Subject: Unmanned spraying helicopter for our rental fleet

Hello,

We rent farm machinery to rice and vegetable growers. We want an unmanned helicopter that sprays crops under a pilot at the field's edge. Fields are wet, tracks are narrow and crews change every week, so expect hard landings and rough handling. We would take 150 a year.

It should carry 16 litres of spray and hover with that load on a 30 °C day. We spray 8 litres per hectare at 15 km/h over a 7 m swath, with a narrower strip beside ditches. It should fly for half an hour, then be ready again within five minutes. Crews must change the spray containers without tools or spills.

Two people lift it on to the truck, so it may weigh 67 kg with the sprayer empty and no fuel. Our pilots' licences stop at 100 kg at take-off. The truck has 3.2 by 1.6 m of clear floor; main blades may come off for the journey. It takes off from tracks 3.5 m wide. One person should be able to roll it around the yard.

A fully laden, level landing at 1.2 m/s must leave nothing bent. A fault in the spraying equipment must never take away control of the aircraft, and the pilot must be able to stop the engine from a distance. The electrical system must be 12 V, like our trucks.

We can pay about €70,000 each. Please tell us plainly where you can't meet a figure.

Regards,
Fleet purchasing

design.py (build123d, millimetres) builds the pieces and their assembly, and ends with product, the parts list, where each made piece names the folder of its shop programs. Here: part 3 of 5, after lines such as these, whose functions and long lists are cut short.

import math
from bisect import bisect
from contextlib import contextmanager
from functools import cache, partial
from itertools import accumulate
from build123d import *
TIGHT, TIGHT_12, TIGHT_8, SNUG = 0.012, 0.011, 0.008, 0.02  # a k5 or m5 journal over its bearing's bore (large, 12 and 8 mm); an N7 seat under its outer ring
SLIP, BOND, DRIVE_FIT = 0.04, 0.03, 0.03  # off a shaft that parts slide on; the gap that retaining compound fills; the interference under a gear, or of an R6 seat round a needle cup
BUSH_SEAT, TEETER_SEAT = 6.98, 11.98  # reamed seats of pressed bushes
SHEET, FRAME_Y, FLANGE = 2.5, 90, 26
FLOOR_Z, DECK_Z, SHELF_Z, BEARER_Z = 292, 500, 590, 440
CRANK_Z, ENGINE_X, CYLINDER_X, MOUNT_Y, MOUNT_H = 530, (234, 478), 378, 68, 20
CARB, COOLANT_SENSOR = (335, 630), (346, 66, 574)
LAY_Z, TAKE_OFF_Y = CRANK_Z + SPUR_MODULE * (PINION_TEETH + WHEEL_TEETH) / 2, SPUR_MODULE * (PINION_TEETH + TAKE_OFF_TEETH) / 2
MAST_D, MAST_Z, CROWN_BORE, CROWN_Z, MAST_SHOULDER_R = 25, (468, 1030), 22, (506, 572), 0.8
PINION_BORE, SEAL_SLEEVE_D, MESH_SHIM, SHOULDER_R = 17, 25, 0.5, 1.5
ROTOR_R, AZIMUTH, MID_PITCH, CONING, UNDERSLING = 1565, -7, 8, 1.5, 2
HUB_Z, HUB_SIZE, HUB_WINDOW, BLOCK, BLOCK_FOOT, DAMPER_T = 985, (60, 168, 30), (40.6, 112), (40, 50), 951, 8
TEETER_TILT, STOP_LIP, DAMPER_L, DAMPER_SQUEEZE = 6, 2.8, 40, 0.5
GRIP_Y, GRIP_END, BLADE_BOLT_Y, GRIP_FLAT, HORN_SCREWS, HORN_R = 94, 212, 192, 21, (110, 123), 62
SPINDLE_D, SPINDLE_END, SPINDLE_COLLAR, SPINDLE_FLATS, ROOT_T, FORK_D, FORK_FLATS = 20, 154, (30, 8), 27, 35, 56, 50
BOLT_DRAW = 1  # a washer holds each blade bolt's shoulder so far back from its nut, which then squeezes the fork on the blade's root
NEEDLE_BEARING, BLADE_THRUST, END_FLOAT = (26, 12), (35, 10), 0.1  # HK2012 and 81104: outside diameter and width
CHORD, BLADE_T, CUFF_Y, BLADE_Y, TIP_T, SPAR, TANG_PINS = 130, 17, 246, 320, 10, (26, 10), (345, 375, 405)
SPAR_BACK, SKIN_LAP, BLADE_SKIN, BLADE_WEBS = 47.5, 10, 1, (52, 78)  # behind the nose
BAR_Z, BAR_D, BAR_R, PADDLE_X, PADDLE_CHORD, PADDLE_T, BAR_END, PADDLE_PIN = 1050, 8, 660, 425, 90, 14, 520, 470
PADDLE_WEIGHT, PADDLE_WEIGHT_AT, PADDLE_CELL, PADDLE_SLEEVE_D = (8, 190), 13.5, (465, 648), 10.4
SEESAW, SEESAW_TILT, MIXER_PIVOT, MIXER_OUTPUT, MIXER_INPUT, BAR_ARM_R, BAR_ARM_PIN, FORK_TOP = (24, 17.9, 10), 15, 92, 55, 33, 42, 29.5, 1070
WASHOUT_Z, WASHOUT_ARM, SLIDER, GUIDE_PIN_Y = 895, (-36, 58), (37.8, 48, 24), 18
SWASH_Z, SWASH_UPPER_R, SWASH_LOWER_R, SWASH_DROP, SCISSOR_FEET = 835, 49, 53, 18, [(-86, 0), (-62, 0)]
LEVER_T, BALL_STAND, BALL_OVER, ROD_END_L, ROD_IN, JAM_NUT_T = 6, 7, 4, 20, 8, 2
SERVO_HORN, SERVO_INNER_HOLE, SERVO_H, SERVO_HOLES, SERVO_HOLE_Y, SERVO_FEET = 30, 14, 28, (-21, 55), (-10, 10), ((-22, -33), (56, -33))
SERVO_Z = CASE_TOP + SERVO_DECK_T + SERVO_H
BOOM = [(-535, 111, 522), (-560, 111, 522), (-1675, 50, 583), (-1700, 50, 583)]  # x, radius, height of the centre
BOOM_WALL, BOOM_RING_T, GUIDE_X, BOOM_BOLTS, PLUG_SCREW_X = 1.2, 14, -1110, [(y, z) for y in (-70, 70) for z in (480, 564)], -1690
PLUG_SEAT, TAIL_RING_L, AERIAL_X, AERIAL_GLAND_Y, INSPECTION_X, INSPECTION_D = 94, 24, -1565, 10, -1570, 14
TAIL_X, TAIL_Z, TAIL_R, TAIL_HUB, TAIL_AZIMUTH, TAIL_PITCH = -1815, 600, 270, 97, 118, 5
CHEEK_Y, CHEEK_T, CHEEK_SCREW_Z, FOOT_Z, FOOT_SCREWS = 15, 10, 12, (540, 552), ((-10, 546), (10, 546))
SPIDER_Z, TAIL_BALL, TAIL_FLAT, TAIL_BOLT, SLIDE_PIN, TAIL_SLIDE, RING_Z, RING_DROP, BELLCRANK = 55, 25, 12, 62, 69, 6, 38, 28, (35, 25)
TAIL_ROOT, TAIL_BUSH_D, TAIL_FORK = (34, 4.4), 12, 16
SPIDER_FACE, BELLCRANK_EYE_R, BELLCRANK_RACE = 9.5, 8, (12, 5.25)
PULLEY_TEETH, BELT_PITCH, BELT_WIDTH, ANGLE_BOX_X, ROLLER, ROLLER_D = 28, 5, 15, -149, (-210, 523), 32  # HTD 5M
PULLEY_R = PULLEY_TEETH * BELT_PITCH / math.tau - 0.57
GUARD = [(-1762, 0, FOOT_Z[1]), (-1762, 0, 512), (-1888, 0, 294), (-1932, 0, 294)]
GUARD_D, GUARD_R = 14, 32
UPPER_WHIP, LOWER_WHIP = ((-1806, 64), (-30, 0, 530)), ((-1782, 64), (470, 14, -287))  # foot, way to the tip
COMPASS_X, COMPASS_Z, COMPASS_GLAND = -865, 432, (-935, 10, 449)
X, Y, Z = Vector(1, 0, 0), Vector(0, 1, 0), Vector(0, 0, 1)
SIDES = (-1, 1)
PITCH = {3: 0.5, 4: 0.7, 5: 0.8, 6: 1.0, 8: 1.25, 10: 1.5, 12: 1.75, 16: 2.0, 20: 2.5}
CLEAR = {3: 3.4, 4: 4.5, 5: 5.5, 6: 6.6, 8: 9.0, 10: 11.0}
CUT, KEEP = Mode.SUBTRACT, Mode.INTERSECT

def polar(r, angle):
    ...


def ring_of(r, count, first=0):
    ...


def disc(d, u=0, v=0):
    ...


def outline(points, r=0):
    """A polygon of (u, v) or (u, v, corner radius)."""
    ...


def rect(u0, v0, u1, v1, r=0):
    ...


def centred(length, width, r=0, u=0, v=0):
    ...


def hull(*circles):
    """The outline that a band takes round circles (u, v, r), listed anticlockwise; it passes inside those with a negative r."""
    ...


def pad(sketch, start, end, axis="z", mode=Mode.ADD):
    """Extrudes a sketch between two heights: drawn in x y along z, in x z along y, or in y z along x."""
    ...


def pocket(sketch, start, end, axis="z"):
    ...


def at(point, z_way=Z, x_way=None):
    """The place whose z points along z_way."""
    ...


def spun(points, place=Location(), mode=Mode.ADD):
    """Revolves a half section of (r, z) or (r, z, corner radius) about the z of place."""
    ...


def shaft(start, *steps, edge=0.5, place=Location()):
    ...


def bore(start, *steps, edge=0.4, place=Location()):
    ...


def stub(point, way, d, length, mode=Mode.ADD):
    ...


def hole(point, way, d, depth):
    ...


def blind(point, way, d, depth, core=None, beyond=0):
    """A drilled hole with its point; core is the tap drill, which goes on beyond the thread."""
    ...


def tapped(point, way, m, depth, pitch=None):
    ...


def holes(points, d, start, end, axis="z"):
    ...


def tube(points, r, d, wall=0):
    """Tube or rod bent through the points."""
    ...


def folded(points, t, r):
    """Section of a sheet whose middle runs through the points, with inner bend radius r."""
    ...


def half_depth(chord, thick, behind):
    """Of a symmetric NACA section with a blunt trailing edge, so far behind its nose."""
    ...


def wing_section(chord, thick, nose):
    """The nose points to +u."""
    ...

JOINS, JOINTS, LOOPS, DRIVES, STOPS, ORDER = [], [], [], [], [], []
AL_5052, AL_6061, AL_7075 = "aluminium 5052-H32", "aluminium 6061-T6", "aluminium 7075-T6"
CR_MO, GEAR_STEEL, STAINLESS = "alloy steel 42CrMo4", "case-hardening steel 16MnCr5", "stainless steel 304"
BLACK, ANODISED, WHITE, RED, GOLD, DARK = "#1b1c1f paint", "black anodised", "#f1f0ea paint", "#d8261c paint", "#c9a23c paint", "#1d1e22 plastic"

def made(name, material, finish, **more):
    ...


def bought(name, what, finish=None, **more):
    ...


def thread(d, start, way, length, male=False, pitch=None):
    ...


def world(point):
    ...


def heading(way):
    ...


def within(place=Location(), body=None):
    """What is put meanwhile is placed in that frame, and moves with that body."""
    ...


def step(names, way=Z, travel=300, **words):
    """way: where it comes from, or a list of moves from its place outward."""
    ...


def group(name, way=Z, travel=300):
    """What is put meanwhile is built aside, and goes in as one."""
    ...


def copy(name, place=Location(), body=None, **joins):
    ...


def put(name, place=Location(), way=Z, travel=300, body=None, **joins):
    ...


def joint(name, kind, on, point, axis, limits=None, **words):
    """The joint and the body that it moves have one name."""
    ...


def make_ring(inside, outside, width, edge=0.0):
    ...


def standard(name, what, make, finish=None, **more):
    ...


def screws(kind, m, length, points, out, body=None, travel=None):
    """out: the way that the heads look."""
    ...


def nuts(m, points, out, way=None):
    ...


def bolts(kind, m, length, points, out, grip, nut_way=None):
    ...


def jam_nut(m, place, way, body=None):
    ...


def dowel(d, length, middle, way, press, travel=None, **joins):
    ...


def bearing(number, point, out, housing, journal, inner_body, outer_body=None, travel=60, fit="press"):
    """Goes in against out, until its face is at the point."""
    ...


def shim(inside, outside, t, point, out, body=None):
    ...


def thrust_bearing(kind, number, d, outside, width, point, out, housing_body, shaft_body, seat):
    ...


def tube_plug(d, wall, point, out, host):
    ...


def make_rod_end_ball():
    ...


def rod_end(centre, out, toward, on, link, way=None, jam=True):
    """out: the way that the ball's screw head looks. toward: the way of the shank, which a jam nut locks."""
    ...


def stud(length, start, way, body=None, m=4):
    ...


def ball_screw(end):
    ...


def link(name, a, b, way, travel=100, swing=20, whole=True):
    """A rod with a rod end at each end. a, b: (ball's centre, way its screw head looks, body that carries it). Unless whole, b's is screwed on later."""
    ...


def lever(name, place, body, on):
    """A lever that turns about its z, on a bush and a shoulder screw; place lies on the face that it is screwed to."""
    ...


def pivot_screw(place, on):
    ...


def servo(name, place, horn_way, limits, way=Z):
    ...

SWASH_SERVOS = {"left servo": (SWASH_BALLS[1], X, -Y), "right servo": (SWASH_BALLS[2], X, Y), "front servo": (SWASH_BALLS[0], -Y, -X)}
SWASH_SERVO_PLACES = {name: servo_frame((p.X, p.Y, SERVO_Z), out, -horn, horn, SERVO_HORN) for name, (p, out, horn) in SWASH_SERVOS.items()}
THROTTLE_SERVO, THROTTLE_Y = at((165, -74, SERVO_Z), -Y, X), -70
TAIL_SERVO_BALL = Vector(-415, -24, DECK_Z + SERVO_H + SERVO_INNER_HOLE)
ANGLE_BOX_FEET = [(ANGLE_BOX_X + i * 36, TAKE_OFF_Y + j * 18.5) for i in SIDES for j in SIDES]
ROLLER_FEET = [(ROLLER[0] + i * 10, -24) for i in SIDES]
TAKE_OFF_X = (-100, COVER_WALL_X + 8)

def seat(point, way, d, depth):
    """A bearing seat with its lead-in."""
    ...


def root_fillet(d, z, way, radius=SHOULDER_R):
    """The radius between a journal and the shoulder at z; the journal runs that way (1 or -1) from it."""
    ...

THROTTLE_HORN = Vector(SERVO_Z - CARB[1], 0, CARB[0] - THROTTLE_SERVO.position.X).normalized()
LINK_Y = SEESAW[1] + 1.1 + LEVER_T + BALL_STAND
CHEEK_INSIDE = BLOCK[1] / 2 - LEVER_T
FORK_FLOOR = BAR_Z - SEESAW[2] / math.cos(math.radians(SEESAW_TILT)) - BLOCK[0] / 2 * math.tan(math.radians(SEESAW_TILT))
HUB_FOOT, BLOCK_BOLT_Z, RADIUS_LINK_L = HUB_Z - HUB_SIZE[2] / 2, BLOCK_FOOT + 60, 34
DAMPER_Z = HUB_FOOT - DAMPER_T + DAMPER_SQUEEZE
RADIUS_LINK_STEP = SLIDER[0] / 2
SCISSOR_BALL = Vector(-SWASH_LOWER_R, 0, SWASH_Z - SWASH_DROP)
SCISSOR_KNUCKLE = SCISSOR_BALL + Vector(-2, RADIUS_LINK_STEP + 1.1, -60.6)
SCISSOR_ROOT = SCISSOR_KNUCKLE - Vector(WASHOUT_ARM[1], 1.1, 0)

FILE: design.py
@made("Radius link", AL_7075, ANODISED)
def make_radius_link():
    """Cranked, so that its rod end lies in the plane of the mast."""
    side = RADIUS_LINK_STEP
    edge = [(-6.5, 0), (12, 0, 2), (25, side - 4, 4.2), (RADIUS_LINK_L, side - 4), (RADIUS_LINK_L, side + 4), (21, side + 4, 3), (9, LEVER_T, 4.2), (-6.5, LEVER_T)]
    with BuildPart() as arm:
        pad(outline(edge), -5.5, 5.5, "y")
        holes([(0, 0)], BUSH_SEAT, 0, LEVER_T)
        tapped((RADIUS_LINK_L, 0, side), -X, 4, 8)
    return arm.part


@made("Head block", AL_7075, ANODISED)
def make_head_block():  # each damper lies between two lips, on which the hub lands flat at the end of its teeter
    x, y = BLOCK[0] / 2, BLOCK[1] / 2
    tilt, lip = math.radians(TEETER_TILT), y - STOP_LIP
    stop = lambda u: (u, HUB_Z - HUB_SIZE[2] / 2 / math.cos(tilt) - u * math.tan(tilt), 0)
    ledge = [(y, BLOCK_FOOT, 0), stop(y), stop(lip), (lip, DAMPER_Z, 2.2)]
    with BuildPart() as block:
        pad(outline(ledge + [(-u, z, r) for u, z, r in ledge[::-1]]), -HUB_SIZE[0] / 2, HUB_SIZE[0] / 2, "x")
        pad(centred(*BLOCK), BLOCK_FOOT, FORK_FLOOR)
        pad(centred(18, BLOCK[1]), FORK_FLOOR, FORK_TOP)
        pocket(rect(-CHEEK_INSIDE, FORK_FLOOR, CHEEK_INSIDE, FORK_TOP + 10, 6.2), -x, x, "x")
        seat((0, 0, BLOCK_FOOT), Z, MAST_D, FORK_FLOOR - BLOCK_FOOT + 1)
        holes([(0, HUB_Z)], 10.03, -x, x, "x")
        holes([(0, BLOCK_BOLT_Z)], CLEAR[6], -x, x, "x")
        holes([(0, BAR_Z)], BUSH_SEAT, -y, y, "y")
        for j in SIDES:
            blind((0, j * GUIDE_PIN_Y, BLOCK_FOOT), Z, 3.98, 14)
            tapped((0, j * (y - LEVER_T / 2), FORK_TOP), -Z, 3, 7)
    return block.part


@made("Head button", AL_6061, ANODISED)
def make_head_button():
    with BuildPart() as button:
        spun([(0, 0), (29, 0), (29, 3), (27.5, 4), (15, 4), (9, 8), (0, 8)])
        holes([(0, j * (BLOCK[1] - LEVER_T) / 2) for j in SIDES], CLEAR[3], 0, 8)
    return button.part


@made("Head damper", "rubber NR", "black rubber")
def make_head_damper():
    with BuildPart() as damper:
        pad(centred(9, DAMPER_L, 2), 0, DAMPER_T)
    return damper.part


def hub_end(z):
    """The hub's end faces stand square to the coned blades."""
    return HUB_SIZE[1] / 2 / math.cos(math.radians(CONING)) - (z + UNDERSLING) * math.tan(math.radians(CONING))


@made("Rotor hub", AL_7075, ANODISED, threads=[thread(SPINDLE_D, Vector(0, 0, -UNDERSLING) + way * HUB_SIZE[1] / 2, -way, 27) for way in (Vector(0, *polar(1, a)) for a in (CONING, 180 - CONING))])
def make_rotor_hub():
    x, y, z = (v / 2 for v in HUB_SIZE)
    with BuildPart() as hub:
        pad(outline([(i * u, i * v, r) for i in (1, -1) for u, v, r in ((x, -56, 25), (x, 56, 25), (17, y + 1, 0), (-17, y + 1, 0))]), -z, z)
        pad(outline([(-hub_end(-z), -z), (hub_end(-z), -z), (hub_end(z), z), (-hub_end(z), z)]), -x, x, "x", KEEP)
        pocket(centred(*HUB_WINDOW, 8.2), -z, z)
        holes([(0, 0)], TEETER_SEAT, -x, x, "x")
        for j in SIDES:
            hole((0, 0, -UNDERSLING), (0, *polar(1, 90 - j * (90 - CONING))), SPINDLE_D, y + 5)
    return hub.part


@bought("Teeter bush", "plain bush 10 x 12 x 10, bronze", "bronze", material="phosphor bronze")
def make_teeter_bush():
    return make_ring(10.05, 12, (HUB_SIZE[0] - BLOCK[0]) / 2 - 0.1)


SPINDLE_ROOT, SPINDLE_RELIEF = HUB_SIZE[1] / 2, (16.4, 4)
COLLAR_END, THRUST_AT, JOURNAL_D = SPINDLE_ROOT + SPINDLE_COLLAR[1], SPINDLE_END - BLADE_THRUST[1], SPINDLE_D - 0.01


def spindle_blank(stock=0):
    with BuildPart() as blank:
        shaft(SPINDLE_ROOT - 26, (SPINDLE_D, SPINDLE_ROOT), (SPINDLE_COLLAR[0], COLLAR_END), (JOURNAL_D + stock, SPINDLE_END), edge=0.4)
        core, width = SPINDLE_RELIEF[0] / 2, SPINDLE_RELIEF[1]
        spun([(core, SPINDLE_ROOT - width, width / 2 - 0.1), (SPINDLE_D, SPINDLE_ROOT - width), (SPINDLE_D, SPINDLE_ROOT), (core, SPINDLE_ROOT, width / 2 - 0.1)], mode=CUT)
        root_fillet(JOURNAL_D + stock, COLLAR_END, 1)
        tapped((0, 0, SPINDLE_END), -Z, 10, 24)
    return blank.part

@made("Blade spindle", CR_MO, "steel", threads=[thread(SPINDLE_D, (0, 0, SPINDLE_ROOT - 26), Z, 22, True)])
def make_blade_spindle():  # its collar is drawn tight on the hub; the needles run on its hardened journal
    with BuildPart() as spindle:
        add(spindle_blank())
        for i in SIDES:
            pocket(centred(4, 20, 0, i * (SPINDLE_FLATS / 2 + 2)), SPINDLE_ROOT, COLLAR_END)
    return spindle.part


bought("Needle bearing", "drawn-cup needle bearing HK2012, 20 x 26 x 12", "steel", grams=14)(partial(make_ring, SPINDLE_D + 0.03, *NEEDLE_BEARING, 0.3))
bought("Thrust washer", "bronze thrust washer 23 x 34 x 1.9", "bronze", material="phosphor bronze")(partial(make_ring, SPINDLE_D + 2 * SHOULDER_R + 0.1, 34, GRIP_Y - COLLAR_END - END_FLOAT))
bought("Spindle washer", "hardened washer DIN 6340 10.5 x 28 x 4", "blackened steel", material="steel C45")(partial(make_ring, 10.5, 28, 4))


def grip_blank():
    (needle, width), fork = NEEDLE_BEARING, FORK_D / 2
    with BuildPart() as blank:
        spun([(0, GRIP_Y), (19, GRIP_Y), (23, GRIP_Y + 6), (23, THRUST_AT - 11), (fork, THRUST_AT - 2), (fork, GRIP_END - 4), (fork - 3, GRIP_END), (0, GRIP_END)])
        bore(GRIP_Y, (needle - DRIVE_FIT, GRIP_Y + width), (22, THRUST_AT - width), (needle - DRIVE_FIT, THRUST_AT), (BLADE_THRUST[0], GRIP_END))
    return blank.part


@made("Blade grip", AL_7075, ANODISED)
def make_blade_grip():
    """Along z, with the leading edge on +x."""
    with BuildPart() as grip:
        add(grip_blank())
        pocket(centred(2 * FORK_D, ROOT_T + 0.2), SPINDLE_END + 1, GRIP_END)
        pocket(rect(GRIP_FLAT, -20, 30, 20), GRIP_Y, HORN_SCREWS[1] + 9)
        for j in SIDES:
            pocket(centred(FORK_D, 10, 0, 0, j * (FORK_FLATS / 2 + 5)), BLADE_BOLT_Y - 14, GRIP_END)
        holes([(0, BLADE_BOLT_Y)], 10.05, -FORK_D, FORK_D, "y")
        holes([(0, z) for z in HORN_SCREWS], 5, 0, 25, "x")
    return grip.part


HORN_FACE = LINK_Y + BALL_STAND


@made("Pitch horn", AL_7075, ANODISED)
def make_pitch_horn():
    x, end = GRIP_FLAT, HORN_SCREWS[1] + 8
    edge = [(x, end), (x, 92, 6), (HORN_R - 5, 52, 6), (HORN_R - 5, HORN_FACE), (HORN_R + 5, HORN_FACE), (HORN_R + 5, 56, 8), (x + 7, 98, 5), (x + 7, end, 2)]
    with BuildPart() as horn:
        pad(outline(edge), -6, 6, "y")
        holes([(0, z) for z in HORN_SCREWS], CLEAR[5], x, x + 7, "x")
        tapped((HORN_R, 0, HORN_FACE), Z, 4, 7)
    return horn.part


@made("Blade root", AL_7075, WHITE)
def make_blade_root():
    half, t = SPAR[0] / 2 - 0.1, SPAR[1] / 2 - 0.1
    side = [(ROOT_T / 2, BLADE_BOLT_Y - 21, 3), (ROOT_T / 2, GRIP_END + 4, 10), (t, CUFF_Y - 8, 20), (t, TANG_PINS[-1] + 15, 2)]
    with BuildPart() as root:
        pad(outline(side + [(-v, z, r) for v, z, r in side[::-1]]), -half, half, "x")
        holes([(0, BLADE_BOLT_Y)], 10.05, -ROOT_T, ROOT_T, "y")
        holes([(0, z) for z in TANG_PINS], 5.98, -15, 15, "y")
    return root.part


def under_skin(chord, thick, start, end, wall):
    """The section between two distances behind the nose, wall inside its skin."""
    upper = [(chord / 4 - s, half_depth(chord, thick, s) - wall) for s in (start + (end - start) * k / 4 for k in range(5))]
    upper, lower = [Vector(p) for p in upper], [Vector(u, -v) for u, v in upper[::-1]]
    return Face(Wire([Edge.make_spline(upper), Edge.make_line(upper[-1], lower[0]), Edge.make_spline(lower), Edge.make_line(lower[-1], upper[0])]))


@cache
def spar_section():
    """The nose is left solid: it is the weight that brings the blade's centre of mass on to the pitch axis, at a quarter of the chord."""
    lap = SPAR_BACK - SKIN_LAP
    nose = wing_section(CHORD, BLADE_T, CHORD / 4) & rect(CHORD / 4 - SPAR_BACK, -BLADE_T, CHORD, BLADE_T)
    rebates = rect(CHORD / 4 - SPAR_BACK - 1, -BLADE_T, CHORD / 4 - lap, BLADE_T) - under_skin(CHORD, BLADE_T, lap - 1, SPAR_BACK + 2, BLADE_SKIN + 0.1)
    return (nose - rebates - centred(*SPAR)).face()


@cache
def trailing_section():
    """Two skins on two webs; their lips lie in the spar's rebates."""
    lap, (first, second) = SPAR_BACK - SKIN_LAP, BLADE_WEBS
    cells = ((lap - 1, first), (first + BLADE_SKIN, second), (second + BLADE_SKIN, CHORD - 14))
    tail = wing_section(CHORD, BLADE_T, CHORD / 4) & rect(-CHORD, -BLADE_T, CHORD / 4 - lap - 0.1, BLADE_T)
    return (tail - [under_skin(CHORD, BLADE_T, *cell, BLADE_SKIN) for cell in cells]).face()


@made("Main blade", "aluminium 6063-T6", "#e4e6e8 paint")
def make_main_blade():
    with BuildPart() as blade:
        pad(spar_section(), BLADE_Y, ROTOR_R - TIP_T)
        holes([(0, z) for z in TANG_PINS], 5.98, -15, 15, "y")
    return blade.part


@made("Trailing edge", "ASA", "#e4e6e8 paint")
def make_trailing_edge():
    with BuildPart() as edge:
        pad(trailing_section(), BLADE_Y, ROTOR_R - TIP_T)
    return edge.part


@made("Blade cuff", "PA12", "#e4e6e8 paint")
def make_blade_cuff():
    with BuildPart() as cuff:
        loft([Pos(0, 0, CUFF_Y) * wing_section(62, 19, 25), Pos(0, 0, BLADE_Y) * wing_section(CHORD, BLADE_T, CHORD / 4)])
        pocket(centred(SPAR[0] + 0.1, SPAR[1] + 0.1), CUFF_Y, BLADE_Y)
    return cuff.part


@made("Blade tip", "PA12", "#e4e6e8 paint")
def make_blade_tip():
    with BuildPart() as tip:
        loft([wing_section(CHORD, BLADE_T, CHORD / 4), Pos(0, 0, TIP_T) * wing_section(CHORD - 10, 6, CHORD / 4 - 8)])
        pad(centred(SPAR[0] - 0.2, SPAR[1] - 0.2, 1), -20, 0)
    return tip.part


@made("Seesaw", AL_7075, ANODISED)
def make_seesaw():
    x, y, z = SEESAW
    end = MIXER_PIVOT + 5
    with BuildPart() as seesaw:
        pad(outline([(i * u, i * v, r) for i in (1, -1) for u, v, r in ((x, -y, 3), (x, y - 7, 3.2), (end, y - 7, 2), (end, y, 2))]), -z, z)
        for i in SIDES:
            pocket(rect(i * (x + 10), -20, i * (end + 1), 20), z - 4, z)
            pocket(rect(i * (x + 10), -20, i * (end + 1), 20), -z, 4 - z)
            hole((i * x, 0, 0), -X * i, 16 - SNUG / 2, 5)
            tapped((0, i * y, 0), -Y * i, 4, 7)
            hole((i * MIXER_PIVOT, i * y, 0), -Y * i, 4, 7)
        holes([(0, 0)], 12, -x, x, "x")
    return seesaw.part


@made("Stabiliser bar", CR_MO, BLACK)
def make_stabiliser_bar():
    with BuildPart() as bar:
        pad(disc(BAR_D), -BAR_END, BAR_END, "x")
        holes([(i * x, 0) for x in (BAR_ARM_PIN, PADDLE_PIN) for i in SIDES], 2.98, -BAR_D, BAR_D)
    return bar.part


@made("Bar arm", AL_7075, ANODISED)
def make_bar_arm():
    x0, x1, y = SEESAW[0] + 1, SEESAW[0] + 10, -BAR_ARM_R
    edge = [(x0, 7), (x0, -9, 2), (x1 - 6, -14, 4.2), (x1 - 6, y + 4.5, 4.2), (BALL_STAND, y + 4.5), (BALL_STAND, y - 4.5), (x1, y - 4.5, 8), (x1, 7)]
    with BuildPart() as arm:
        pad(outline(edge), -6, 6)
        holes([(0, 0)], BAR_D + 0.03, x0, x1, "x")
        holes([(BAR_ARM_PIN, 0)], 2.98, -6, 6)
        tapped((BALL_STAND, y, 0), X, 4, 7)
    return arm.part


@made("Paddle", "PA12", DARK)
def make_paddle():
    with BuildPart() as paddle:
        add(paddle_blank())
        hole((0, 0, PADDLE_X), Z, BAR_D + 0.2, BAR_END + 0.5 - PADDLE_X)
        holes([(0, PADDLE_PIN)], 3.2, -PADDLE_T, PADDLE_T, "y")
        holes([(PADDLE_WEIGHT_AT, 0)], PADDLE_WEIGHT[0] + 0.2, PADDLE_X, PADDLE_CELL[1])
        pocket(under_skin(PADDLE_CHORD, PADDLE_T, 29, 76, 1.2), *PADDLE_CELL)
        holes([(-12, 0), (-24, 0)], 3, PADDLE_CELL[1], BAR_R)
    return paddle.part


bought("Paddle weight", "bright steel rod 8 x 190", "steel", material="steel C45")(partial(make_ring, 0, *PADDLE_WEIGHT, 0.5))


def paddle_blank():
    """Along z, with the leading edge on +x. Its ends lean in from the chord."""
    rows = ((PADDLE_X, 0.62), (PADDLE_X + 35, 1), (BAR_R - 8, 1), (BAR_R, 0.86))
    with BuildPart() as paddle:
        loft([Pos(0, 0, z) * wing_section(PADDLE_CHORD * f, PADDLE_T * (0.5 if z == BAR_R else 1), PADDLE_CHORD * f / 4) for z, f in rows], ruled=True)
        pad(disc(PADDLE_SLEEVE_D, PADDLE_WEIGHT_AT), PADDLE_X, PADDLE_CELL[0])  # a wall round the weight's bore where the root tapers
        pad(outline([(0, PADDLE_X + 0.01), (10, PADDLE_X + 0.4), (10, BAR_R - 0.4), (0, BAR_R - 0.01), (-10, BAR_R - 0.4), (-10, PADDLE_X + 0.4)]), -90, 90, "x", KEEP)
    return paddle.part


def blade_frame():
    """z along the blade on +y, x toward its leading edge, which is raised by the middle pitch."""
    return at((0, 0, HUB_Z - UNDERSLING), (0, *polar(1, CONING)), X) * Rot(0, 0, -MID_PITCH)


def build_swashplate():
    with group("swashplate"), within(Pos(0, 0, SWASH_Z)):
        lower = put("Lower swash ring", Pos(0, 0, -SWASH_DROP), body="lower swash")
        bearing("6810", (0, 0, -SWASH_DROP - 3), Z, lower, "Upper swash ring-1", "upper swash", "lower swash", fit="glue")
        upper = put("Upper swash ring", Rot(0, 0, AZIMUTH), Z, 60, "upper swash")
        step([copy("Swash ball", body="swash ball"), copy("Swash ball race", body="upper swash", press=upper)], Z, 60)
    joint("swash ball", "slide", "main rotor", (0, 0, SWASH_Z), Z, [-14, 14])
    joint("upper swash", "ball", "swash ball", (0, 0, SWASH_Z), Z, [-10, 10])
    joint("lower swash", "hinge", "upper swash", (0, 0, SWASH_Z - SWASH_DROP), Z)
    for name, (ball, out, horn) in SWASH_SERVOS.items():
        servo(name, SWASH_SERVO_PLACES[name], horn, [-27, 27])
        radial = Vector(ball.X, ball.Y).normalized()
        ends = ((ball.X, ball.Y, SERVO_Z), out, name), (ball, radial, "lower swash")
        link(f"{name} link", *ends, (out + radial).normalized() if out.dot(radial) > -0.1 else (out + radial * 1.2).normalized(), 25, 30)
        for end in ends:
            ball_screw(end)
    servo("throttle servo", THROTTLE_SERVO, THROTTLE_HORN, [-37.5, 37.5])
    stand = -Y * (1 + LEVER_T + BALL_STAND) + THROTTLE_HORN * SERVO_HORN
    ends = (THROTTLE_SERVO.position + stand, -Y, "throttle servo"), (Vector(CARB[0], THROTTLE_Y, CARB[1]) + stand, -Y, "throttle")
    joint("throttle", "hinge", "frame", (CARB[0], THROTTLE_Y, CARB[1]), -Y, [-37.5, 37.5])
    link("throttle link", *ends, -Y, swing=40)
    for end in ends:
        ball_screw(end)


def head_links(k):
    """The ends of one blade's three links, in the frame of that half of the head."""
    horn = (blade_frame() * Pos(HORN_R, 0, LINK_Y)).position
    return {"swash": (((SWASH_UPPER_R, 0, SWASH_Z), X, "upper swash"), ((MIXER_INPUT, LINK_Y, BAR_Z), Y, f"mixer {k}")),
            "pitch": ((horn, -Plane(blade_frame()).z_dir, f"blade {k}"), ((MIXER_OUTPUT, LINK_Y, BAR_Z), Y, f"mixer {k}")),
            "bar": (((SLIDER[0] / 2 + 1.1 - BALL_STAND, WASHOUT_ARM[0], WASHOUT_Z), -X, f"washout arm {k}"), ((0, -BAR_ARM_R, BAR_Z), -X, "stabiliser bar"))}


HALVES = ((1, Rot(0, 0, AZIMUTH)), (2, Rot(0, 0, AZIMUTH + 180)))


def radius_link(name, arm, knuckle, out, end):
    """Hinged on the arm's face at the knuckle, with a rod end at the ball."""
    reach = end[0] - knuckle
    way = (reach - out * reach.dot(out)).normalized()
    with group(name, out, 20):
        lever("Radius link", at(knuckle, out, way), name, arm)
        tip = knuckle + out * reach.dot(out) + way * RADIUS_LINK_L
        stud(20, tip - way * 6, way, name)
        jam_nut(4, at(tip, way, out.cross(way)), way, name)
        rod_end(end[0], end[1], -way, end[2], name)
    pivot_screw(at(knuckle, out), arm)
    LOOPS.append({"between": [name, end[2]], "type": "ball", "at": world(end[0]), "axis": heading(end[1])})


def build_scissor():
    """Keeps the lower swash ring from turning."""
    root, end = at(SCISSOR_ROOT, Y, X), (SCISSOR_BALL, -X, "lower swash")
    with group("scissor arm", [-X * 12, Z * 450]):
        lever("Scissor arm", root, "scissor arm", "frame")
        radius_link("scissor link", "scissor arm", SCISSOR_KNUCKLE, -Y, end)
    pivot_screw(root, "frame")
    jam_nut(4, at(SCISSOR_ROOT - Y * SHEET, -Y), -Y)
    ball_screw(end)


def build_washout():
    with group("washout"):
        put("Washout slider", Rot(0, 0, AZIMUTH) * Pos(0, 0, WASHOUT_Z), body="washout")
        joint("washout", "slide", "main rotor", (0, 0, WASHOUT_Z), Z, [-7, 7])
        root, knuckle = at((SLIDER[0] / 2, 0, WASHOUT_Z), X, Y), Vector(SLIDER[0] / 2 + 1.1, WASHOUT_ARM[1], WASHOUT_Z)
        ball = Vector(0, SWASH_UPPER_R, SWASH_Z)
        for k, half in HALVES:
            arm, swing, links = f"washout arm {k}", f"radius link {k}", head_links(k)
            with within(half):
                with group(arm, X, 100):
                    lever("Washout arm", root, arm, "washout")
                    link(f"bar link {k}", *links["bar"], -X, 30)
                    ball_screw(links["bar"][0])
                    radius_link(swing, arm, knuckle, -X, (ball, Y, "upper swash"))
                pivot_screw(root, "washout")
    for k, half in HALVES:
        with within(half):
            ball_screw((ball, Y, "upper swash"))
            link(f"swash link {k}", *head_links(k)["swash"], Z, 100, whole=False)
            ball_screw(head_links(k)["swash"][0])


def build_head():
    with within(HALVES[0][1], "main rotor"):
        with group("head"):
            block = put("Head block")
            for j in SIDES:
                dowel(4, 80, (0, j * GUIDE_PIN_Y, BLOCK_FOOT + 13 - 40), -Z, block)
                put("Head damper", Pos(j * (BLOCK[0] + HUB_SIZE[0] + 1) / 4, 0, DAMPER_Z), X * j, 30, glue=block)
                put("Pivot bush", at((0, j * (CHEEK_INSIDE - 1), BAR_Z), Y * j), -Y * j, 12, press=block)
            with group("rotor hub"), within(body="teeter"):
                hub = put("Rotor hub", Pos(0, 0, HUB_Z))
                for j in SIDES:
                    put("Teeter bush", at((j * (BLOCK[0] / 2 + 0.1), 0, HUB_Z), X * j), X * j, 30, press=hub)
            with group("seesaw", Z, 100):
                seesaw = put("Seesaw", Pos(0, 0, BAR_Z), body="seesaw")
                for i in SIDES:
                    bearing("688", (i * (SEESAW[0] - 5), 0, BAR_Z), X * i, seesaw, "Stabiliser bar-1", "stabiliser bar", "seesaw", 20)
                bar = put("Stabiliser bar", Pos(0, 0, BAR_Z), X, 700, "stabiliser bar")
            for j in SIDES:
                put("Pivot screw", at((0, j * SEESAW[1], BAR_Z), Y * j), Y * j, 20, "seesaw")
        put("Teeter pin", at((-HUB_SIZE[0] / 2 - 0.1, 0, HUB_Z), X), X, 90)
        nuts(8, [(-HUB_SIZE[0] / 2 - 0.1, 0, HUB_Z)], -X)
        bolts("cap", 6, 50, [(BLOCK[0] / 2, 0, BLOCK_BOLT_Z)], X, BLOCK[0])
        joint("teeter", "hinge", "main rotor", (0, 0, HUB_Z), X, [-TEETER_TILT, TEETER_TILT], holds_by=["Head damper-1", hub])
        joint("seesaw", "hinge", "main rotor", (0, 0, BAR_Z), Y, [-SEESAW_TILT, SEESAW_TILT], holds_by="load")
        joint("stabiliser bar", "hinge", "seesaw", (0, 0, BAR_Z), X, [-20, 20])
        STOPS.extend({"joint": "teeter", "at": i * TEETER_TILT, "between": [hub, block]} for i in SIDES)
        STOPS.extend({"joint": "seesaw", "at": i * SEESAW_TILT, "between": [seesaw, block]} for i in SIDES)
    for k, half in HALVES:
        with within(half * Pos(0, 0, BAR_Z), "stabiliser bar"):
            shim(8, 10, 1, (SEESAW[0], 0, 0), X)
            arm = put("Bar arm", Location(), X, 600)
            dowel(3, 12, (BAR_ARM_PIN, 0, 0), Z, [arm, bar], 16)
            with group(f"paddle {k}", X, 150), within(at((0, 0, 0), X, -Y)):
                paddle = put("Paddle", glue=bar)
                put("Paddle weight", Pos(PADDLE_WEIGHT_AT, 0, PADDLE_CELL[1] - PADDLE_WEIGHT[1]), -Z, 240, glue=paddle)
            dowel(3, 12, (PADDLE_PIN, 0, 0), Z, bar, glue=paddle)
    for k, half in HALVES:
        with within(half):
            ball_screw(head_links(k)["bar"][1])
    for k, half in HALVES:
        blade, links = f"blade {k}", head_links(k)
        with within(half):
            with within(blade_frame(), "teeter"):
                put("Blade spindle", Location(), Z, 60)
                put("Thrust washer", Pos(0, 0, COLLAR_END), Z, 80)
                with group(f"grip {k}", Z, 100):
                    grip = put("Blade grip", body=blade)
                    put("Needle bearing", Pos(0, 0, GRIP_Y), -Z, 30, blade, press=grip)
                    put("Needle bearing", Pos(0, 0, THRUST_AT - NEEDLE_BEARING[1]), Z, 100, blade, press=grip)
                    put("Pitch horn", Location(), X, 40, blade)
                    screws("cap", 5, 14, [(GRIP_FLAT + 7, 0, z) for z in HORN_SCREWS], X, blade)
                thrust_bearing("cylindrical roller", "81104", SPINDLE_D, *BLADE_THRUST, (0, 0, THRUST_AT), Z, blade, "teeter", grip)
                put("Spindle washer", Pos(0, 0, SPINDLE_END), Z, 80)
                screws("cap", 10, 25, [(0, 0, SPINDLE_END + 4)], Z)
                joint(blade, "hinge", "teeter", (0, 0, GRIP_Y + 25), -Z, [-14, 14])
            (foot, _, _), (top, out, mixer) = links["swash"]  # its upper rod end goes on once the hub has passed
            rod_end(top, out, Vector(foot) - Vector(top), mixer, f"swash link {k}")
            root = at((MIXER_PIVOT, SEESAW[1], BAR_Z), Y, -X)
            with group(f"mixer {k}", Z, 60):
                lever("Mixing lever", root, f"mixer {k}", "seesaw")
            link(f"pitch link {k}", *links["pitch"], X, 60)
            pivot_screw(root, "seesaw")
            for end in (links["swash"][1], *links["pitch"]):
                ball_screw(end)
    with within(HALVES[0][1], "main rotor"):
        put("Head button", Pos(0, 0, FORK_TOP), Z, 40)
        screws("cap", 3, 10, [(0, j * (BLOCK[1] - LEVER_T) / 2, FORK_TOP + 4) for j in SIDES], Z)


def build_blades():  # each blade finds its own lead and lag about its bolt; it is drawn as one body with its grip
    for k, half in HALVES:
        with within(half * blade_frame(), f"blade {k}"):
            with group(f"main blade {k}", Z, 100):
                root = put("Blade root")
                put("Blade cuff", Location(), Z, 250, glue=root)
                blade = put("Main blade", Location(), Z, 150, glue=root)
                for z in TANG_PINS:  # the three holes are reamed through spar and tang together, once the bond has set
                    dowel(6, 16, (0, 0, z), Y, [root, blade])
                edge = put("Trailing edge", Location(), Z, ROTOR_R - BLADE_Y, glue=blade)
                put("Blade tip", Pos(0, 0, ROTOR_R - TIP_T), Z, 40, glue=[blade, edge])
            shim(10, 16, BOLT_DRAW, (0, -FORK_FLATS / 2, BLADE_BOLT_Y), -Y)
            put("Blade bolt", at((0, FORK_FLATS / 2 - BOLT_DRAW, BLADE_BOLT_Y), -Y), -Y, 70)
            nuts(8, [(0, FORK_FLATS / 2, BLADE_BOLT_Y)], Y)


# ---------------------------------------------------------------- boom, tail drive and tail rotor

TAIL = at((TAIL_X, 0, TAIL_Z), -Y, (math.cos(math.radians(TAIL_AZIMUTH)), 0, math.sin(math.radians(TAIL_AZIMUTH))))
PLUG_X, PLUG_Z, PLUG_GLAND = BOOM[-1][0] - 3, BOOM[-1][2], (30, -19)
CHEEK_SCREWS = [(j * (CHEEK_Y + CHEEK_T / 2), TAIL_Z + i * CHEEK_SCREW_Z) for i in SIDES for j in SIDES]
BELLCRANK_AT = Vector(TAIL_X + BELLCRANK[0], -RING_Z, TAIL_Z - RING_DROP - LEVER_T / 2 - 1.1)
PUSHROD_BALL = Vector(BELLCRANK_AT.X, BELLCRANK_AT.Y + BELLCRANK[1], TAIL_Z - RING_DROP - LEVER_T / 2 - BALL_STAND)
PUSHROD_END_L = 16
PUSHROD_L = round((PUSHROD_BALL - TAIL_SERVO_BALL).length - 2 * (ROD_END_L - ROD_IN)) - 2 * PUSHROD_END_L


def cone_through(rows, wall=0.0, past=0.0, ruled=True):
    """A round body through rows of (x, radius, height of the centre)."""
    ends = {0: past, len(rows) - 1: -past}
    return Solid.make_loft([Wire.make_circle(r - wall, Plane((x + ends.get(k, 0), 0, z), x_dir=-Z, z_dir=X)) for k, (x, r, z) in enumerate(rows)], ruled=ruled)


def boom_at(x):
    """The boom's radius there, and the height of its centre."""
    (x0, r0, z0), (x1, r1, z1) = BOOM[1:3]
    return r0 + (r1 - r0) * (x - x0) / (x1 - x0), z0 + (z1 - z0) * (x - x0) / (x1 - x0)


BOOM_TOP = BOOM[0][1] + BOOM[0][2]
INSPECTION = Vector(INSPECTION_X, -boom_at(INSPECTION_X)[0], boom_at(INSPECTION_X)[1])
BOOM_HOLES = {side: [(Vector(PLUG_SCREW_X, side * BOOM[-1][1], PLUG_Z), Y, CLEAR[4]), *more] for side, more in (
    (1, [(Vector(COMPASS_GLAND) + Z * 4, Z, 8), (Vector(AERIAL_X, AERIAL_GLAND_Y, BOOM_TOP - 1), Z, 8)]), (-1, [(INSPECTION, Y, INSPECTION_D)]))}


def boom_shell(side):
    with BuildPart() as shell:
        add(cone_through(BOOM))
        add(cone_through(BOOM, BOOM_WALL, 1), mode=CUT)
        pad(rect(BOOM[-1][0] + 0.5, 0, 0, 2 * BOOM_TOP), *sorted((0, side * BOOM_TOP)), "y", KEEP)  # the tail ring stands proud, and seats the plug
        for point, way, d in BOOM_HOLES[side]:
            hole(point - way * 6, way, d, 12)
    return shell.part


@made("Left boom shell", AL_5052, WHITE)
def make_left_boom_shell():
    return boom_shell(1)


@made("Right boom shell", AL_5052, WHITE)
def make_right_boom_shell():
    return boom_shell(-1)


@made("Tail ring", AL_6061, "aluminium")
def make_tail_ring():  # the tail plug's seat
    with BuildPart() as ring:
        add(make_ring(PLUG_SEAT, 2 * (BOOM[-1][1] - BOOM_WALL) - 0.2, TAIL_RING_L, 0.3))
        holes([(0, PLUG_SCREW_X - BOOM[-1][0])], CLEAR[4], -60, 60, "x")
    return ring.part


@bought("Inspection plug", "rubber blanking plug for a 14 mm hole", "#4a4c50 plastic", material="rubber EPDM")
def make_inspection_plug():  # the belt's tension is felt through its hole
    with BuildPart() as plug:
        spun([(0, -5), (INSPECTION_D / 2 - 1, -5), (INSPECTION_D / 2 + 0.2, -3), (INSPECTION_D / 2 + 0.2, 0.3), (11, 0.3), (11, 3.5, 2.5), (0, 4.5)])
    return plug.part


@bought("Satellite aerial", "active patch aerial 46 x 34 on a self-adhesive saddle, with coaxial lead", "#f1f0ea plastic", grams=40)
def make_satellite_aerial():
    with BuildPart() as aerial:
        pad(centred(46, 34, 8, AERIAL_X), BOOM_TOP - 4, BOOM_TOP + 7)
        fillet(aerial.faces().sort_by(Axis.Z)[-1].edges(), 3)
        add(cone_through(BOOM, -0.1), mode=CUT)
        hole((AERIAL_X, AERIAL_GLAND_Y, BOOM_TOP + 2), -Z, 10, 10)
    return aerial.part


@made("Boom ring", AL_6061, "aluminium")
def make_boom_ring():
    x, r, z = BOOM[0]
    window = [(i * u, z + i * v) for i in (1, -1) for u, v in ((96, -26), (96, 26), (58, 30), (58, 84), (0, 106), (-58, 84), (-58, 30))]
    with BuildPart() as ring:
        pad(disc(2 * (r - BOOM_WALL) - 0.3, 0, z), x - BOOM_RING_T, x, "x")
        pocket(outline(window, 10), x - BOOM_RING_T, x, "x")
        holes(BOOM_BOLTS, 6, x - BOOM_RING_T, x, "x")
    return ring.part


@made("Tail plug", AL_6061, ANODISED)
def make_tail_plug():  # z runs forward, x to the left, y up
    with BuildPart() as plug:
        pad(disc(2 * BOOM[-1][1]), 0, 3)
        pad(disc(PLUG_SEAT - 0.08), 3, 23)
        room = (disc(PLUG_SEAT - 8) & centred(PLUG_SEAT - 16, PLUG_SEAT)).face()
        pocket(room.fillet_2d(9, [v for v in room.vertices() if abs(v.Y) > 1]), 6, 23)
        pocket(outline([(-22, -29), (11, -29), (11, 38), (-11, 38), (-11, -10), (-22, -10)], 4.2), 0, 6)
        holes([(y, z - PLUG_Z) for y, z in CHEEK_SCREWS], CLEAR[5], 0, 6)
        holes([(y, z - PLUG_Z) for y, z in FOOT_SCREWS], CLEAR[4], 0, 6)
        holes([PLUG_GLAND], 13, 0, 6)
        holes([(0, PLUG_SCREW_X - PLUG_X)], 4, -50, 50, "x")
    return plug.part


def cable_bush(d, length, place, way, host):
    name = standard(f"Cable bush {d}", f"rubber cable bush for a {d} mm hole, bore {d - 4}", partial(make_ring, d - 4, d + 0.4, length, 0.5), "black rubber", material="rubber EPDM")
    put(name, place, way, 40, press=host)


@made("Pushrod guide", "PA12", DARK)
def make_pushrod_guide():  # it halves the pushrod's free length
    span = PUSHROD_BALL - TAIL_SERVO_BALL
    eye = TAIL_SERVO_BALL + span * ((GUIDE_X - TAIL_SERVO_BALL.X) / span.X)
    with BuildPart() as guide:
        add(cone_through(BOOM, BOOM_WALL + 0.1))
        add(cone_through(BOOM, BOOM_WALL + 3, 1), mode=CUT)
        pad(hull((eye.Y, eye.Z, 8), (-90, eye.Z, 8)), GUIDE_X - 3, GUIDE_X + 3, "x")
        pad(centred(400, 400, 0, 0, eye.Z), GUIDE_X - 7, GUIDE_X + 7, "x", KEEP)
        add(cone_through(BOOM, BOOM_WALL + 0.1), mode=KEEP)
        holes([(eye.Y, eye.Z)], 9.4, GUIDE_X - 3, GUIDE_X + 3, "x")
    return guide.part


@made("Tail cheek", AL_7075, ANODISED)
def make_tail_cheek():
    front = PLUG_X - TAIL_X
    with BuildPart() as cheek:
        pad(outline([(front, -19, 0), (front, 19, 0), (-19, 19, 18.9), (-19, -19, 18.9)]), 0, CHEEK_T)
        pocket(rect(24, -11, front - 22, 11, 8), 0, CHEEK_T)
        seat((0, 0, 0), Z, 28 - SNUG, 8)
        holes([(0, 0)], 22, 0, CHEEK_T)
        for i in SIDES:
            tapped((front, i * CHEEK_SCREW_Z, CHEEK_T / 2), -X, 5, 11)
    return cheek.part


@made("Tail foot", AL_6061, ANODISED)
def make_tail_foot():
    edge = [(PLUG_X, -17, 0), (PLUG_X, 17, 0), (-1770, 17), (-1770, 74), (-1818, 74), (-1818, 54), (-1792, 50), (-1792, -47), (-1768, -47), (-1745, -17)]
    with BuildPart() as foot:
        pad(outline(edge, 6.2), *FOOT_Z)
        pad(disc(12, BELLCRANK_AT.X, BELLCRANK_AT.Y), FOOT_Z[1], BELLCRANK_AT.Z)
        tapped(BELLCRANK_AT, -Z, 4, 7)
        seat(GUARD[0], -Z, GUARD_D + 0.1, FOOT_Z[1] - FOOT_Z[0])
        holes([UPPER_WHIP[0], LOWER_WHIP[0]], 6, *FOOT_Z)
        for y, z in FOOT_SCREWS:
            tapped((PLUG_X, y, z), -X, 4, 11)
    return foot.part


@made("Tail guard", AL_6061, ANODISED)
def make_tail_guard():
    with BuildPart() as guard:
        tube(GUARD, GUARD_R, GUARD_D, 1.5)
    return guard.part


def make_whip(reach, d, tip=True):
    """A whip that stands along z on its stud and leans to reach."""
    knee = Vector(0, 0, 14)
    way = (Vector(reach) - knee).normalized()
    with BuildPart() as whip:
        shaft(-8, (6, 0), (12, 10))
        with Locations(knee):
            Sphere(6.5)
        stub(knee, way, d, (Vector(reach) - knee).length - 4)
        shaft(-34 if tip else -12, (d + 7 if tip else d + 2, 0), edge=2, place=at(reach, way))
    return whip.part


for name, reach, d, grams, finish in (("Upper whip", UPPER_WHIP[1], 7, 50, "#e8e8dc plastic"), ("Lower whip", (LOWER_WHIP[1][0], -LOWER_WHIP[1][1], -LOWER_WHIP[1][2]), 6, 50, "#c8ccc4 plastic"), ("Side whip", (0, 0, 390), 3, 30, "stainless steel")):
    bought(name, f"whip aerial, {round(Vector(reach).length, -1):.0f} mm, M6 stud", finish, grams=grams, threads=[thread(6, (0, 0, 0), -Z, 8, True)])(partial(make_whip, reach, d, d > 3))


@made("Tail shaft", CR_MO, "steel")
def make_tail_shaft():
    with BuildPart() as tail:
        shaft(-CHEEK_Y - CHEEK_T, (12 + TIGHT_12, TAIL_HUB + 13))
        holes([(0, 0), (0, TAIL_HUB)], 3.98, -7, 7, "y")
        holes([(0, SLIDE_PIN)], 2.98, -7, 7, "y")
    return tail.part


@bought("Belt pulley", "timing pulley HTD 5M, 28 teeth, 15 wide, flanged, bore 12", "aluminium", material=AL_6061)
def make_belt_pulley():
    half = BELT_WIDTH / 2 + 0.5
    with BuildPart() as pulley:
        shaft(-CHEEK_Y, (17, -half - 1), (2 * PULLEY_R + 6, -half), (2 * PULLEY_R, half), (2 * PULLEY_R + 6, half + 1), (17, CHEEK_Y), edge=0)
        holes(ring_of(PULLEY_R - 0.6, PULLEY_TEETH), 3.1, -half, half)
        holes([(0, 0)], 12.03, -CHEEK_Y, CHEEK_Y)
        holes([(0, 0)], 4, -30, 30, "y")
    return pulley.part


def belt_line(out):
    return hull((TAIL_X, TAIL_Z, PULLEY_R + out), (*ROLLER, out - 1.6 - ROLLER_D / 2), (ANGLE_BOX_X, CRANK_Z, PULLEY_R + out))


@bought("Tail belt", "toothed belt HTD 5M, 3480 x 15, aramid cord", "black rubber", material="rubber CR", grams=190)
def make_tail_belt():
    with BuildPart() as belt:
        pad(belt_line(1.6) - belt_line(0), -BELT_WIDTH / 2, BELT_WIDTH / 2, "y")
    return belt.part


ANGLE_BOX = "right-angle bevel gearbox 1:1, 12 mm shafts, 8 N m"


@bought("Angle box", ANGLE_BOX, "aluminium", grams=440)
def make_angle_box():
    with BuildPart() as box:
        pad(centred(56, 52, 8), -23, 23, "y")
        pad(centred(86, 48, 4), DECK_Z - CRANK_Z, DECK_Z - CRANK_Z + 5)
        holes([(x - ANGLE_BOX_X, y - TAKE_OFF_Y) for x, y in ANGLE_BOX_FEET], CLEAR[5], -30, -24)
        hole((28, 0, 0), -X, 12.06, 21.5)
        hole((0, -23, 0), Y, 12.06, 35)
    return box.part


@bought("Angle box input", ANGLE_BOX, "steel", grams=35)
def make_angle_box_input():
    with BuildPart() as pin:
        shaft(6.6, (12 + TIGHT_12, TAKE_OFF_X[0] - ANGLE_BOX_X - 2))
    return pin.part


@bought("Angle box output", ANGLE_BOX, "steel", grams=58)
def make_angle_box_output():
    with BuildPart() as pin:
        shaft(-TAKE_OFF_Y - 11.9, (12, CHEEK_Y + 1))
        holes([(0, 0)], 4, -7, 7, "y")
    return pin.part


@bought("Shaft coupling", "jaw coupling 12-12, 26 x 34, with set screws", "aluminium", grams=45)
def make_shaft_coupling():
    with BuildPart() as coupling:
        shaft(-17, (26, -5), (24, 5), (26, 17))
        holes([(0, 0)], 12, -17, 17)
    return coupling.part


TENSIONER = "belt tension roller 32 x 18, ball bearing, M6"


@bought("Roller stud", TENSIONER, "steel", grams=20, threads=[thread(6, (0, 0, 0), Z, 10)])
def make_roller_stud():
    with BuildPart() as pin:
        shaft(0, (14, 2.9), (10, 21.1), (14, 23), edge=0)
        hole((0, 0, 0), Z, 6, 10)
    return pin.part


@bought("Roller", TENSIONER, "aluminium", grams=36)
def make_roller():
    return make_ring(10.06, ROLLER_D, 18, 0.4)

@made("Roller bracket", AL_5052, ANODISED)
def make_roller_bracket():  # its slot takes up the belt's tolerance and stretch
    y = 12 + SHEET / 2
    with BuildPart() as bracket:
        pad(folded([(y, 38), (y, SHEET / 2), (31, SHEET / 2)], SHEET, SHEET), -18, 18, "x")
        pocket(centred(CLEAR[6], 12 + CLEAR[6], CLEAR[6] / 2, 0, ROLLER[1] - DECK_Z), 10, 16, "y")
        holes([(x - ROLLER[0], -y) for x, y in ROLLER_FEET], CLEAR[4], 0, SHEET)
    return bracket.part


@made("Pitch sleeve", "phosphor bronze", "bronze")
def make_pitch_sleeve():
    with BuildPart() as sleeve:
        shaft(RING_Z - 5, (15 - BOND, RING_Z + 4), (17.8, SPIDER_Z - 4), (16, SLIDE_PIN + 10), edge=0.3)
        bore(RING_Z - 5, (12.06, SLIDE_PIN + 10), edge=0)
        pocket(centred(3.1, 2 * TAIL_SLIDE + 3.1, 1.55, 0, SLIDE_PIN), 0, 10, "y")
    return sleeve.part


@made("Pitch spider", AL_7075, ANODISED)
def make_pitch_spider():
    end, back = TAIL_BALL + 5, SPIDER_FACE - 7
    half = [(TAIL_FLAT, -TAIL_FLAT, 10), (TAIL_FLAT, back, 4.2), (end, back, 2), (end, SPIDER_FACE, 2), (TAIL_FLAT + 3, SPIDER_FACE, 4.2), (TAIL_FLAT - 5, TAIL_FLAT, 4.2)]
    with BuildPart() as spider:
        pad(outline([(i * u, i * v, r) for i in (1, -1) for u, v, r in half]), -4, 4)
        seat((0, 0, 4), -Z, 15.98, 8)
        for i in SIDES:
            hole((i * TAIL_BALL, i * SPIDER_FACE, 0), -Y * i, 4, 7)
    return spider.part


@made("Pitch ring", AL_7075, ANODISED)
def make_pitch_ring():
    lug = RING_DROP - BALL_STAND
    with BuildPart() as ring:
        pad(outline([(-15.5, 15.5, 15), (-15.5, -15.5, 15), (9, -15.5, 12), (lug, -4, 0), (lug, 4, 0), (9, 15.5, 12)]), -4, 4)
        seat((0, 0, 4), -Z, 24 + BOND, 5)
        holes([(0, 0)], 20, -4, 4)
        blind((lug, 0, 0), -X, 4, 6.1, 4 - PITCH[4], 1.5 * PITCH[4])  # M4, drilled short of the bearing's seat
    return ring.part


BELLCRANK_SEAT = BELLCRANK_RACE[0] - SNUG
BELLCRANK_BALL = "spherical plain bearing 4 x 12, series K, PTFE-lined, 9.5 mm ball with spacer collar"
bought("Bellcrank ball", BELLCRANK_BALL, "steel", material="bearing steel 100Cr6")(make_rod_end_ball)


@bought("Bellcrank ball race", BELLCRANK_BALL, "steel", material="bearing steel 100Cr6")
def make_bellcrank_ball_race():
    d, width = BELLCRANK_RACE
    with BuildPart() as race:
        shaft(-width / 2, (d, width / 2), edge=0.3)
        Sphere(4.78, mode=CUT)
    return race.part


@made("Bellcrank", AL_7075, ANODISED)
def make_bellcrank():
    x, y, r = -BELLCRANK[0], BELLCRANK[1] + 4.8, BELLCRANK_EYE_R
    eye = [(x + r, 4.5, 3.2), (x + r / 2, r, 6), (x - r, r, r - 0.1)]
    with BuildPart() as crank:
        pad(outline([(6.5, -6.5, 6), (4.8, y, 4.6), (-4.8, y, 4.6), (-6, 4.5, 3.2), *eye, *((u, -v, radius) for u, v, radius in eye[::-1])]), 0, LEVER_T)
        holes([(0, 0)], BUSH_SEAT, 0, LEVER_T)
        holes([(0, BELLCRANK[1])], 4, 0, LEVER_T)
        holes([(x, 0)], BELLCRANK_SEAT, 0, LEVER_T)
    return crank.part


TAIL_GRIP = (15, 39, 76)  # inner end, end of the spindle, outer end


@made("Tail hub", CR_MO, "blackened steel")
def make_tail_hub():  # each screw clamps its washer on the hub's end, and the grip keeps END_FLOAT
    root, end = TAIL_GRIP[:2]
    with BuildPart() as hub:
        shaft(-end, (8 + TIGHT_8, END_FLOAT - root), (10.5, -12), (22, 12), (10.5, root - END_FLOAT), (8 + TIGHT_8, end), edge=0.3)
        holes([(0, 0)], 12.03, -12, 12, "x")
        holes([(0, 0)], 3.98, -12, 12, "y")
        for i in SIDES:
            tapped((0, 0, i * end), -Z * i, 5, 10)
    return hub.part


def tail_grip_blank():
    root, spindle, end = TAIL_GRIP
    with BuildPart() as blank:
        shaft(root, (27, end), edge=1.5)
        bore(root, (16 - SNUG / 2, root + 5), (11.5, spindle - 10.5), (16, end), edge=0.3)
    return blank.part


@made("Tail grip", AL_7075, ANODISED)
def make_tail_grip():
    root, spindle, end = TAIL_GRIP
    with BuildPart() as grip:
        add(tail_grip_blank())
        pocket(centred(40, TAIL_FORK + 0.2), spindle + 1, end)
        pocket(rect(TAIL_FLAT, -20, 20, 20), root, TAIL_BALL + 6)
        for j in SIDES:
            pocket(centred(30, 4, 0, 0, j * 14), TAIL_BOLT - 8, end)
        holes([(0, TAIL_BOLT)], 6.03, -15, 15, "y")
        holes([(0, TAIL_BALL)], 4, 0, 15, "x")
    return grip.part


def tail_blade_blank():
    (wide, thick), neck = TAIL_ROOT, TAIL_GRIP[2] + 3
    root = rect(-wide / 2, TAIL_BOLT - 15, wide / 2, neck + 12, 10)
    with BuildPart() as blade:
        loft([Pos(0, 0, z) * wing_section(chord, t, chord * f) for z, chord, t, f in ((neck - 4, 30, 3.8, 0.48), (neck + 32, 50, 4.2, 0.25), (TAIL_R, 44, 3.8, 0.25))], ruled=True)
        pad(root, -thick / 2, thick / 2, "y")
    return blade.part


@made("Tail blade", "PA6-GF30", "#55585a plastic")
def make_tail_blade():
    with BuildPart() as blade:
        add(tail_blade_blank())
        holes([(0, TAIL_BOLT)], TAIL_BUSH_D - SNUG, -TAIL_FORK, TAIL_FORK, "y")
    return blade.part


@made("Tail blade bush", AL_7075, "aluminium")
def make_tail_blade_bush():  # two meet in the blade's root, and fill the fork
    with BuildPart() as bush:
        shaft(0, (TAIL_BUSH_D, TAIL_ROOT[1] / 2), (20, TAIL_FORK / 2), edge=0.3)
        bore(0, (6.03, TAIL_FORK / 2), edge=0)
    return bush.part


@made("Pushrod tube", AL_6061, "aluminium")
def make_pushrod_tube():
    return make_ring(6, 8, PUSHROD_L)


@made("Pushrod end", "stainless steel 303", "stainless steel", threads=[thread(4, (0, 0, PUSHROD_END_L), -Z, PUSHROD_END_L - 4, True)])
def make_pushrod_end():
    with BuildPart() as end:
        shaft(-16, (5.9, 0), (8, 2), (2.9, 4), (4, PUSHROD_END_L), edge=0.3)
    return end.part


@made("Compass saddle", "PA12", DARK)
def make_compass_saddle():
    with BuildPart() as saddle:
        pad(centred(112, 64, 8, COMPASS_X), COMPASS_Z, COMPASS_Z + 32)
        add(cone_through(BOOM, -0.1), mode=CUT)
        for i in SIDES:
            hole((COMPASS_X + i * 48, 0, COMPASS_Z), Z, 5, 6)
    return saddle.part


@bought("Compass", "three-axis magnetic heading sensor, 12 V, sealed", DARK, grams=220)
def make_compass():
    with BuildPart() as compass:
        pad(centred(112, 60, 8), -5, 0)
        pad(centred(82, 64, 10), -58, -4)
        pad(centred(46, 40, 8, -8), -68, -58)
        stub((-41, 0, -36), -X, 16, 12)
        pad(disc(28, 34, -70) - disc(20, 34, -70), -2, 2, "y")
        holes([(i * 48, 0) for i in SIDES], CLEAR[4], -5, 0)
    return compass.part


def insert(point, out, host):
    put(standard("Insert M4", "INSERT M4x6", make_insert), at(point, out), out, 20, press=host)


def make_insert():
    with BuildPart() as bush:
        pad(disc(5) - disc(4), -6, 0)
    return bush.part


def build_tail_rotor():
    """The tail case with all that turns in it, built on the bench."""
    plug = put("Tail plug", at((PLUG_X, 0, PLUG_Z), X, Y))  # the two fin screws hold it, so it draws out for a new belt
    cable_bush(13, 7, at((PLUG_X - 0.5, PLUG_GLAND[0], PLUG_Z + PLUG_GLAND[1]), X), X, plug)
    with group("tail cheeks", -X, 60):
        with within(TAIL, "tail rotor"):
            pulley = put("Belt pulley")
        for j in SIDES:
            with group(f"tail cheek {j + 2}", Y * j, 40):
                cheek = put("Tail cheek", at((TAIL_X, j * CHEEK_Y, TAIL_Z), Y * j, X))
                bearing("6001", (TAIL_X, j * (CHEEK_Y + 8), TAIL_Z), -Y * j, cheek, "Tail shaft-1", "tail rotor", travel=30)
        with within(TAIL, "tail rotor"):
            tail = put("Tail shaft", Location(), Z, 150)
            dowel(4, 30, (0, 0, 0), Y, [pulley, tail], 45)
    screws("cap", 5, 16, [(PLUG_X + 6, y, z) for y, z in CHEEK_SCREWS], X)
    joint("tail rotor", "hinge", "frame", (TAIL_X, 0, TAIL_Z), -Y)
    ball, crank = Vector(TAIL_X, -RING_Z, TAIL_Z - RING_DROP), at(BELLCRANK_AT)
    with within(TAIL, "tail slider"), group("tail slider", Z, 100):
        sleeve = put("Pitch sleeve")
        put("Pitch spider", Pos(0, 0, SPIDER_Z), Z, 40, press=sleeve)
        with group("pitch ring", -Z, 30):
            ring = put("Pitch ring", TAIL.inverse() * at((TAIL_X, -RING_Z, TAIL_Z), -Y, -Z), body="pitch ring")
            bearing("6802", (0, 0, RING_Z - 1), Z, ring, sleeve, "tail slider", "pitch ring", 20, "glue")
    with within(TAIL, "tail rotor"):
        pin = dowel(3, 12, (0, 2, SLIDE_PIN), Y, tail)
        joint("tail slider", "slide", "tail rotor", (0, 0, SPIDER_Z), Z, [-TAIL_SLIDE, TAIL_SLIDE])
        joint("pitch ring", "hinge", "tail slider", (0, 0, RING_Z), Z)
        hub = put("Tail hub", at((0, 0, TAIL_HUB), X, Z), Z, 40)
        dowel(4, 20, (0, 0, TAIL_HUB), Y, [hub, tail])
    with group("bellcrank", -Z, 60):
        arm = lever("Bellcrank", crank, "bellcrank", "frame")
        step([copy("Bellcrank ball", at(ball, -Z), "pitch ring"), copy("Bellcrank ball race", at(ball, -Z), "bellcrank", press=arm)], Z, 20)
        ends = (TAIL_SERVO_BALL, Y, "tail servo"), (PUSHROD_BALL, -Z, "bellcrank")
        rod_end(*ends[1][:2], TAIL_SERVO_BALL - PUSHROD_BALL, "bellcrank", "pushrod", -Z, False)
        ball_screw(ends[1])
    ball_screw((ball, -Z, "pitch ring"))
    LOOPS.append({"between": ["bellcrank", "pitch ring"], "type": "ball", "at": world(ball), "axis": [0, 0, 1]})
    foot = put("Tail foot", Location(), -Z, 60)
    screws("cap", 4, 16, [(PLUG_X + 6, y, z) for y, z in FOOT_SCREWS], X)
    pivot_screw(crank, "frame")
    tube_plug(GUARD_D, 1.5, GUARD[-1], -X, put("Tail guard", Location(), -Z, 40, glue=foot))


TAIL_GRIP_FRAME = at((0, 0, TAIL_HUB), X, Y) * Rot(0, 0, -TAIL_PITCH)


def tail_link(k):
    reach = TAIL_FLAT + BALL_STAND
    return ((TAIL_BALL, SPIDER_FACE + BALL_STAND, SPIDER_Z), Y, "tail slider"), ((TAIL_GRIP_FRAME * Pos(reach, 0, TAIL_BALL)).position, Plane(TAIL_GRIP_FRAME).x_dir, f"tail blade {k}")


def build_tail_links():
    for k in (1, 2):
        with within(TAIL * Rot(0, 0, 180 * (k - 1))):
            link(f"tail link {k}", *tail_link(k), Y, 60)
            ball_screw(tail_link(k)[0])


def build_tail_grips():
    """Both are pressed on before a blade is fitted, so that an anvil reaches the hub's far end through the other grip's fork."""
    (root, spindle, _), hub = TAIL_GRIP, "Tail hub-1"
    for k in (1, 2):
        blade = f"tail blade {k}"
        with within(TAIL * Rot(0, 0, 180 * (k - 1))):
            with within(TAIL_GRIP_FRAME, "tail rotor"):
                with group(f"tail grip {k}", Z, 60):
                    grip = put("Tail grip", body=blade)
                    bearing("688", (0, 0, root + 5), -Z, grip, hub, "tail rotor", blade, 20)
                thrust_bearing("ball", "F8-16", 8, 16, 5, (0, 0, spindle - 10.5), Z, blade, "tail rotor", grip)
                shim(8, 10, 0.5, (0, 0, spindle - 5.5), Z)
                bearing("688", (0, 0, spindle - 5), Z, grip, hub, "tail rotor", blade)
                shim(5, 10, 1, (0, 0, spindle), Z)
                screws("cap", 5, 10, [(0, 0, spindle + 1)], Z)
                joint(blade, "hinge", "tail rotor", (0, 0, TAIL_BALL), -Z, [-15, 15])
            ball_screw(tail_link(k)[1])


def build_tail_blades():  # each blade finds its own lead and lag about its bolt; it is drawn as one body with its grip
    for k in (1, 2):
        with within(TAIL * Rot(0, 0, 180 * (k - 1)) * TAIL_GRIP_FRAME, f"tail blade {k}"):
            with group(f"bushed tail blade {k}", Z, 60):
                vane = put("Tail blade")
                for j in SIDES:
                    put("Tail blade bush", at((0, 0, TAIL_BOLT), Y * j), Y * j, 20, press=vane)
            shim(6, 12, 1, (0, TAIL_FLAT, TAIL_BOLT), Y)
            shim(6, 12, BOLT_DRAW, (0, TAIL_FLAT + 1, TAIL_BOLT), Y)
            put("Tail blade bolt", at((0, BOLT_DRAW - TAIL_FLAT, TAIL_BOLT), Y), Y, 40)
            nuts(5, [(0, -TAIL_FLAT, TAIL_BOLT)], -Y)
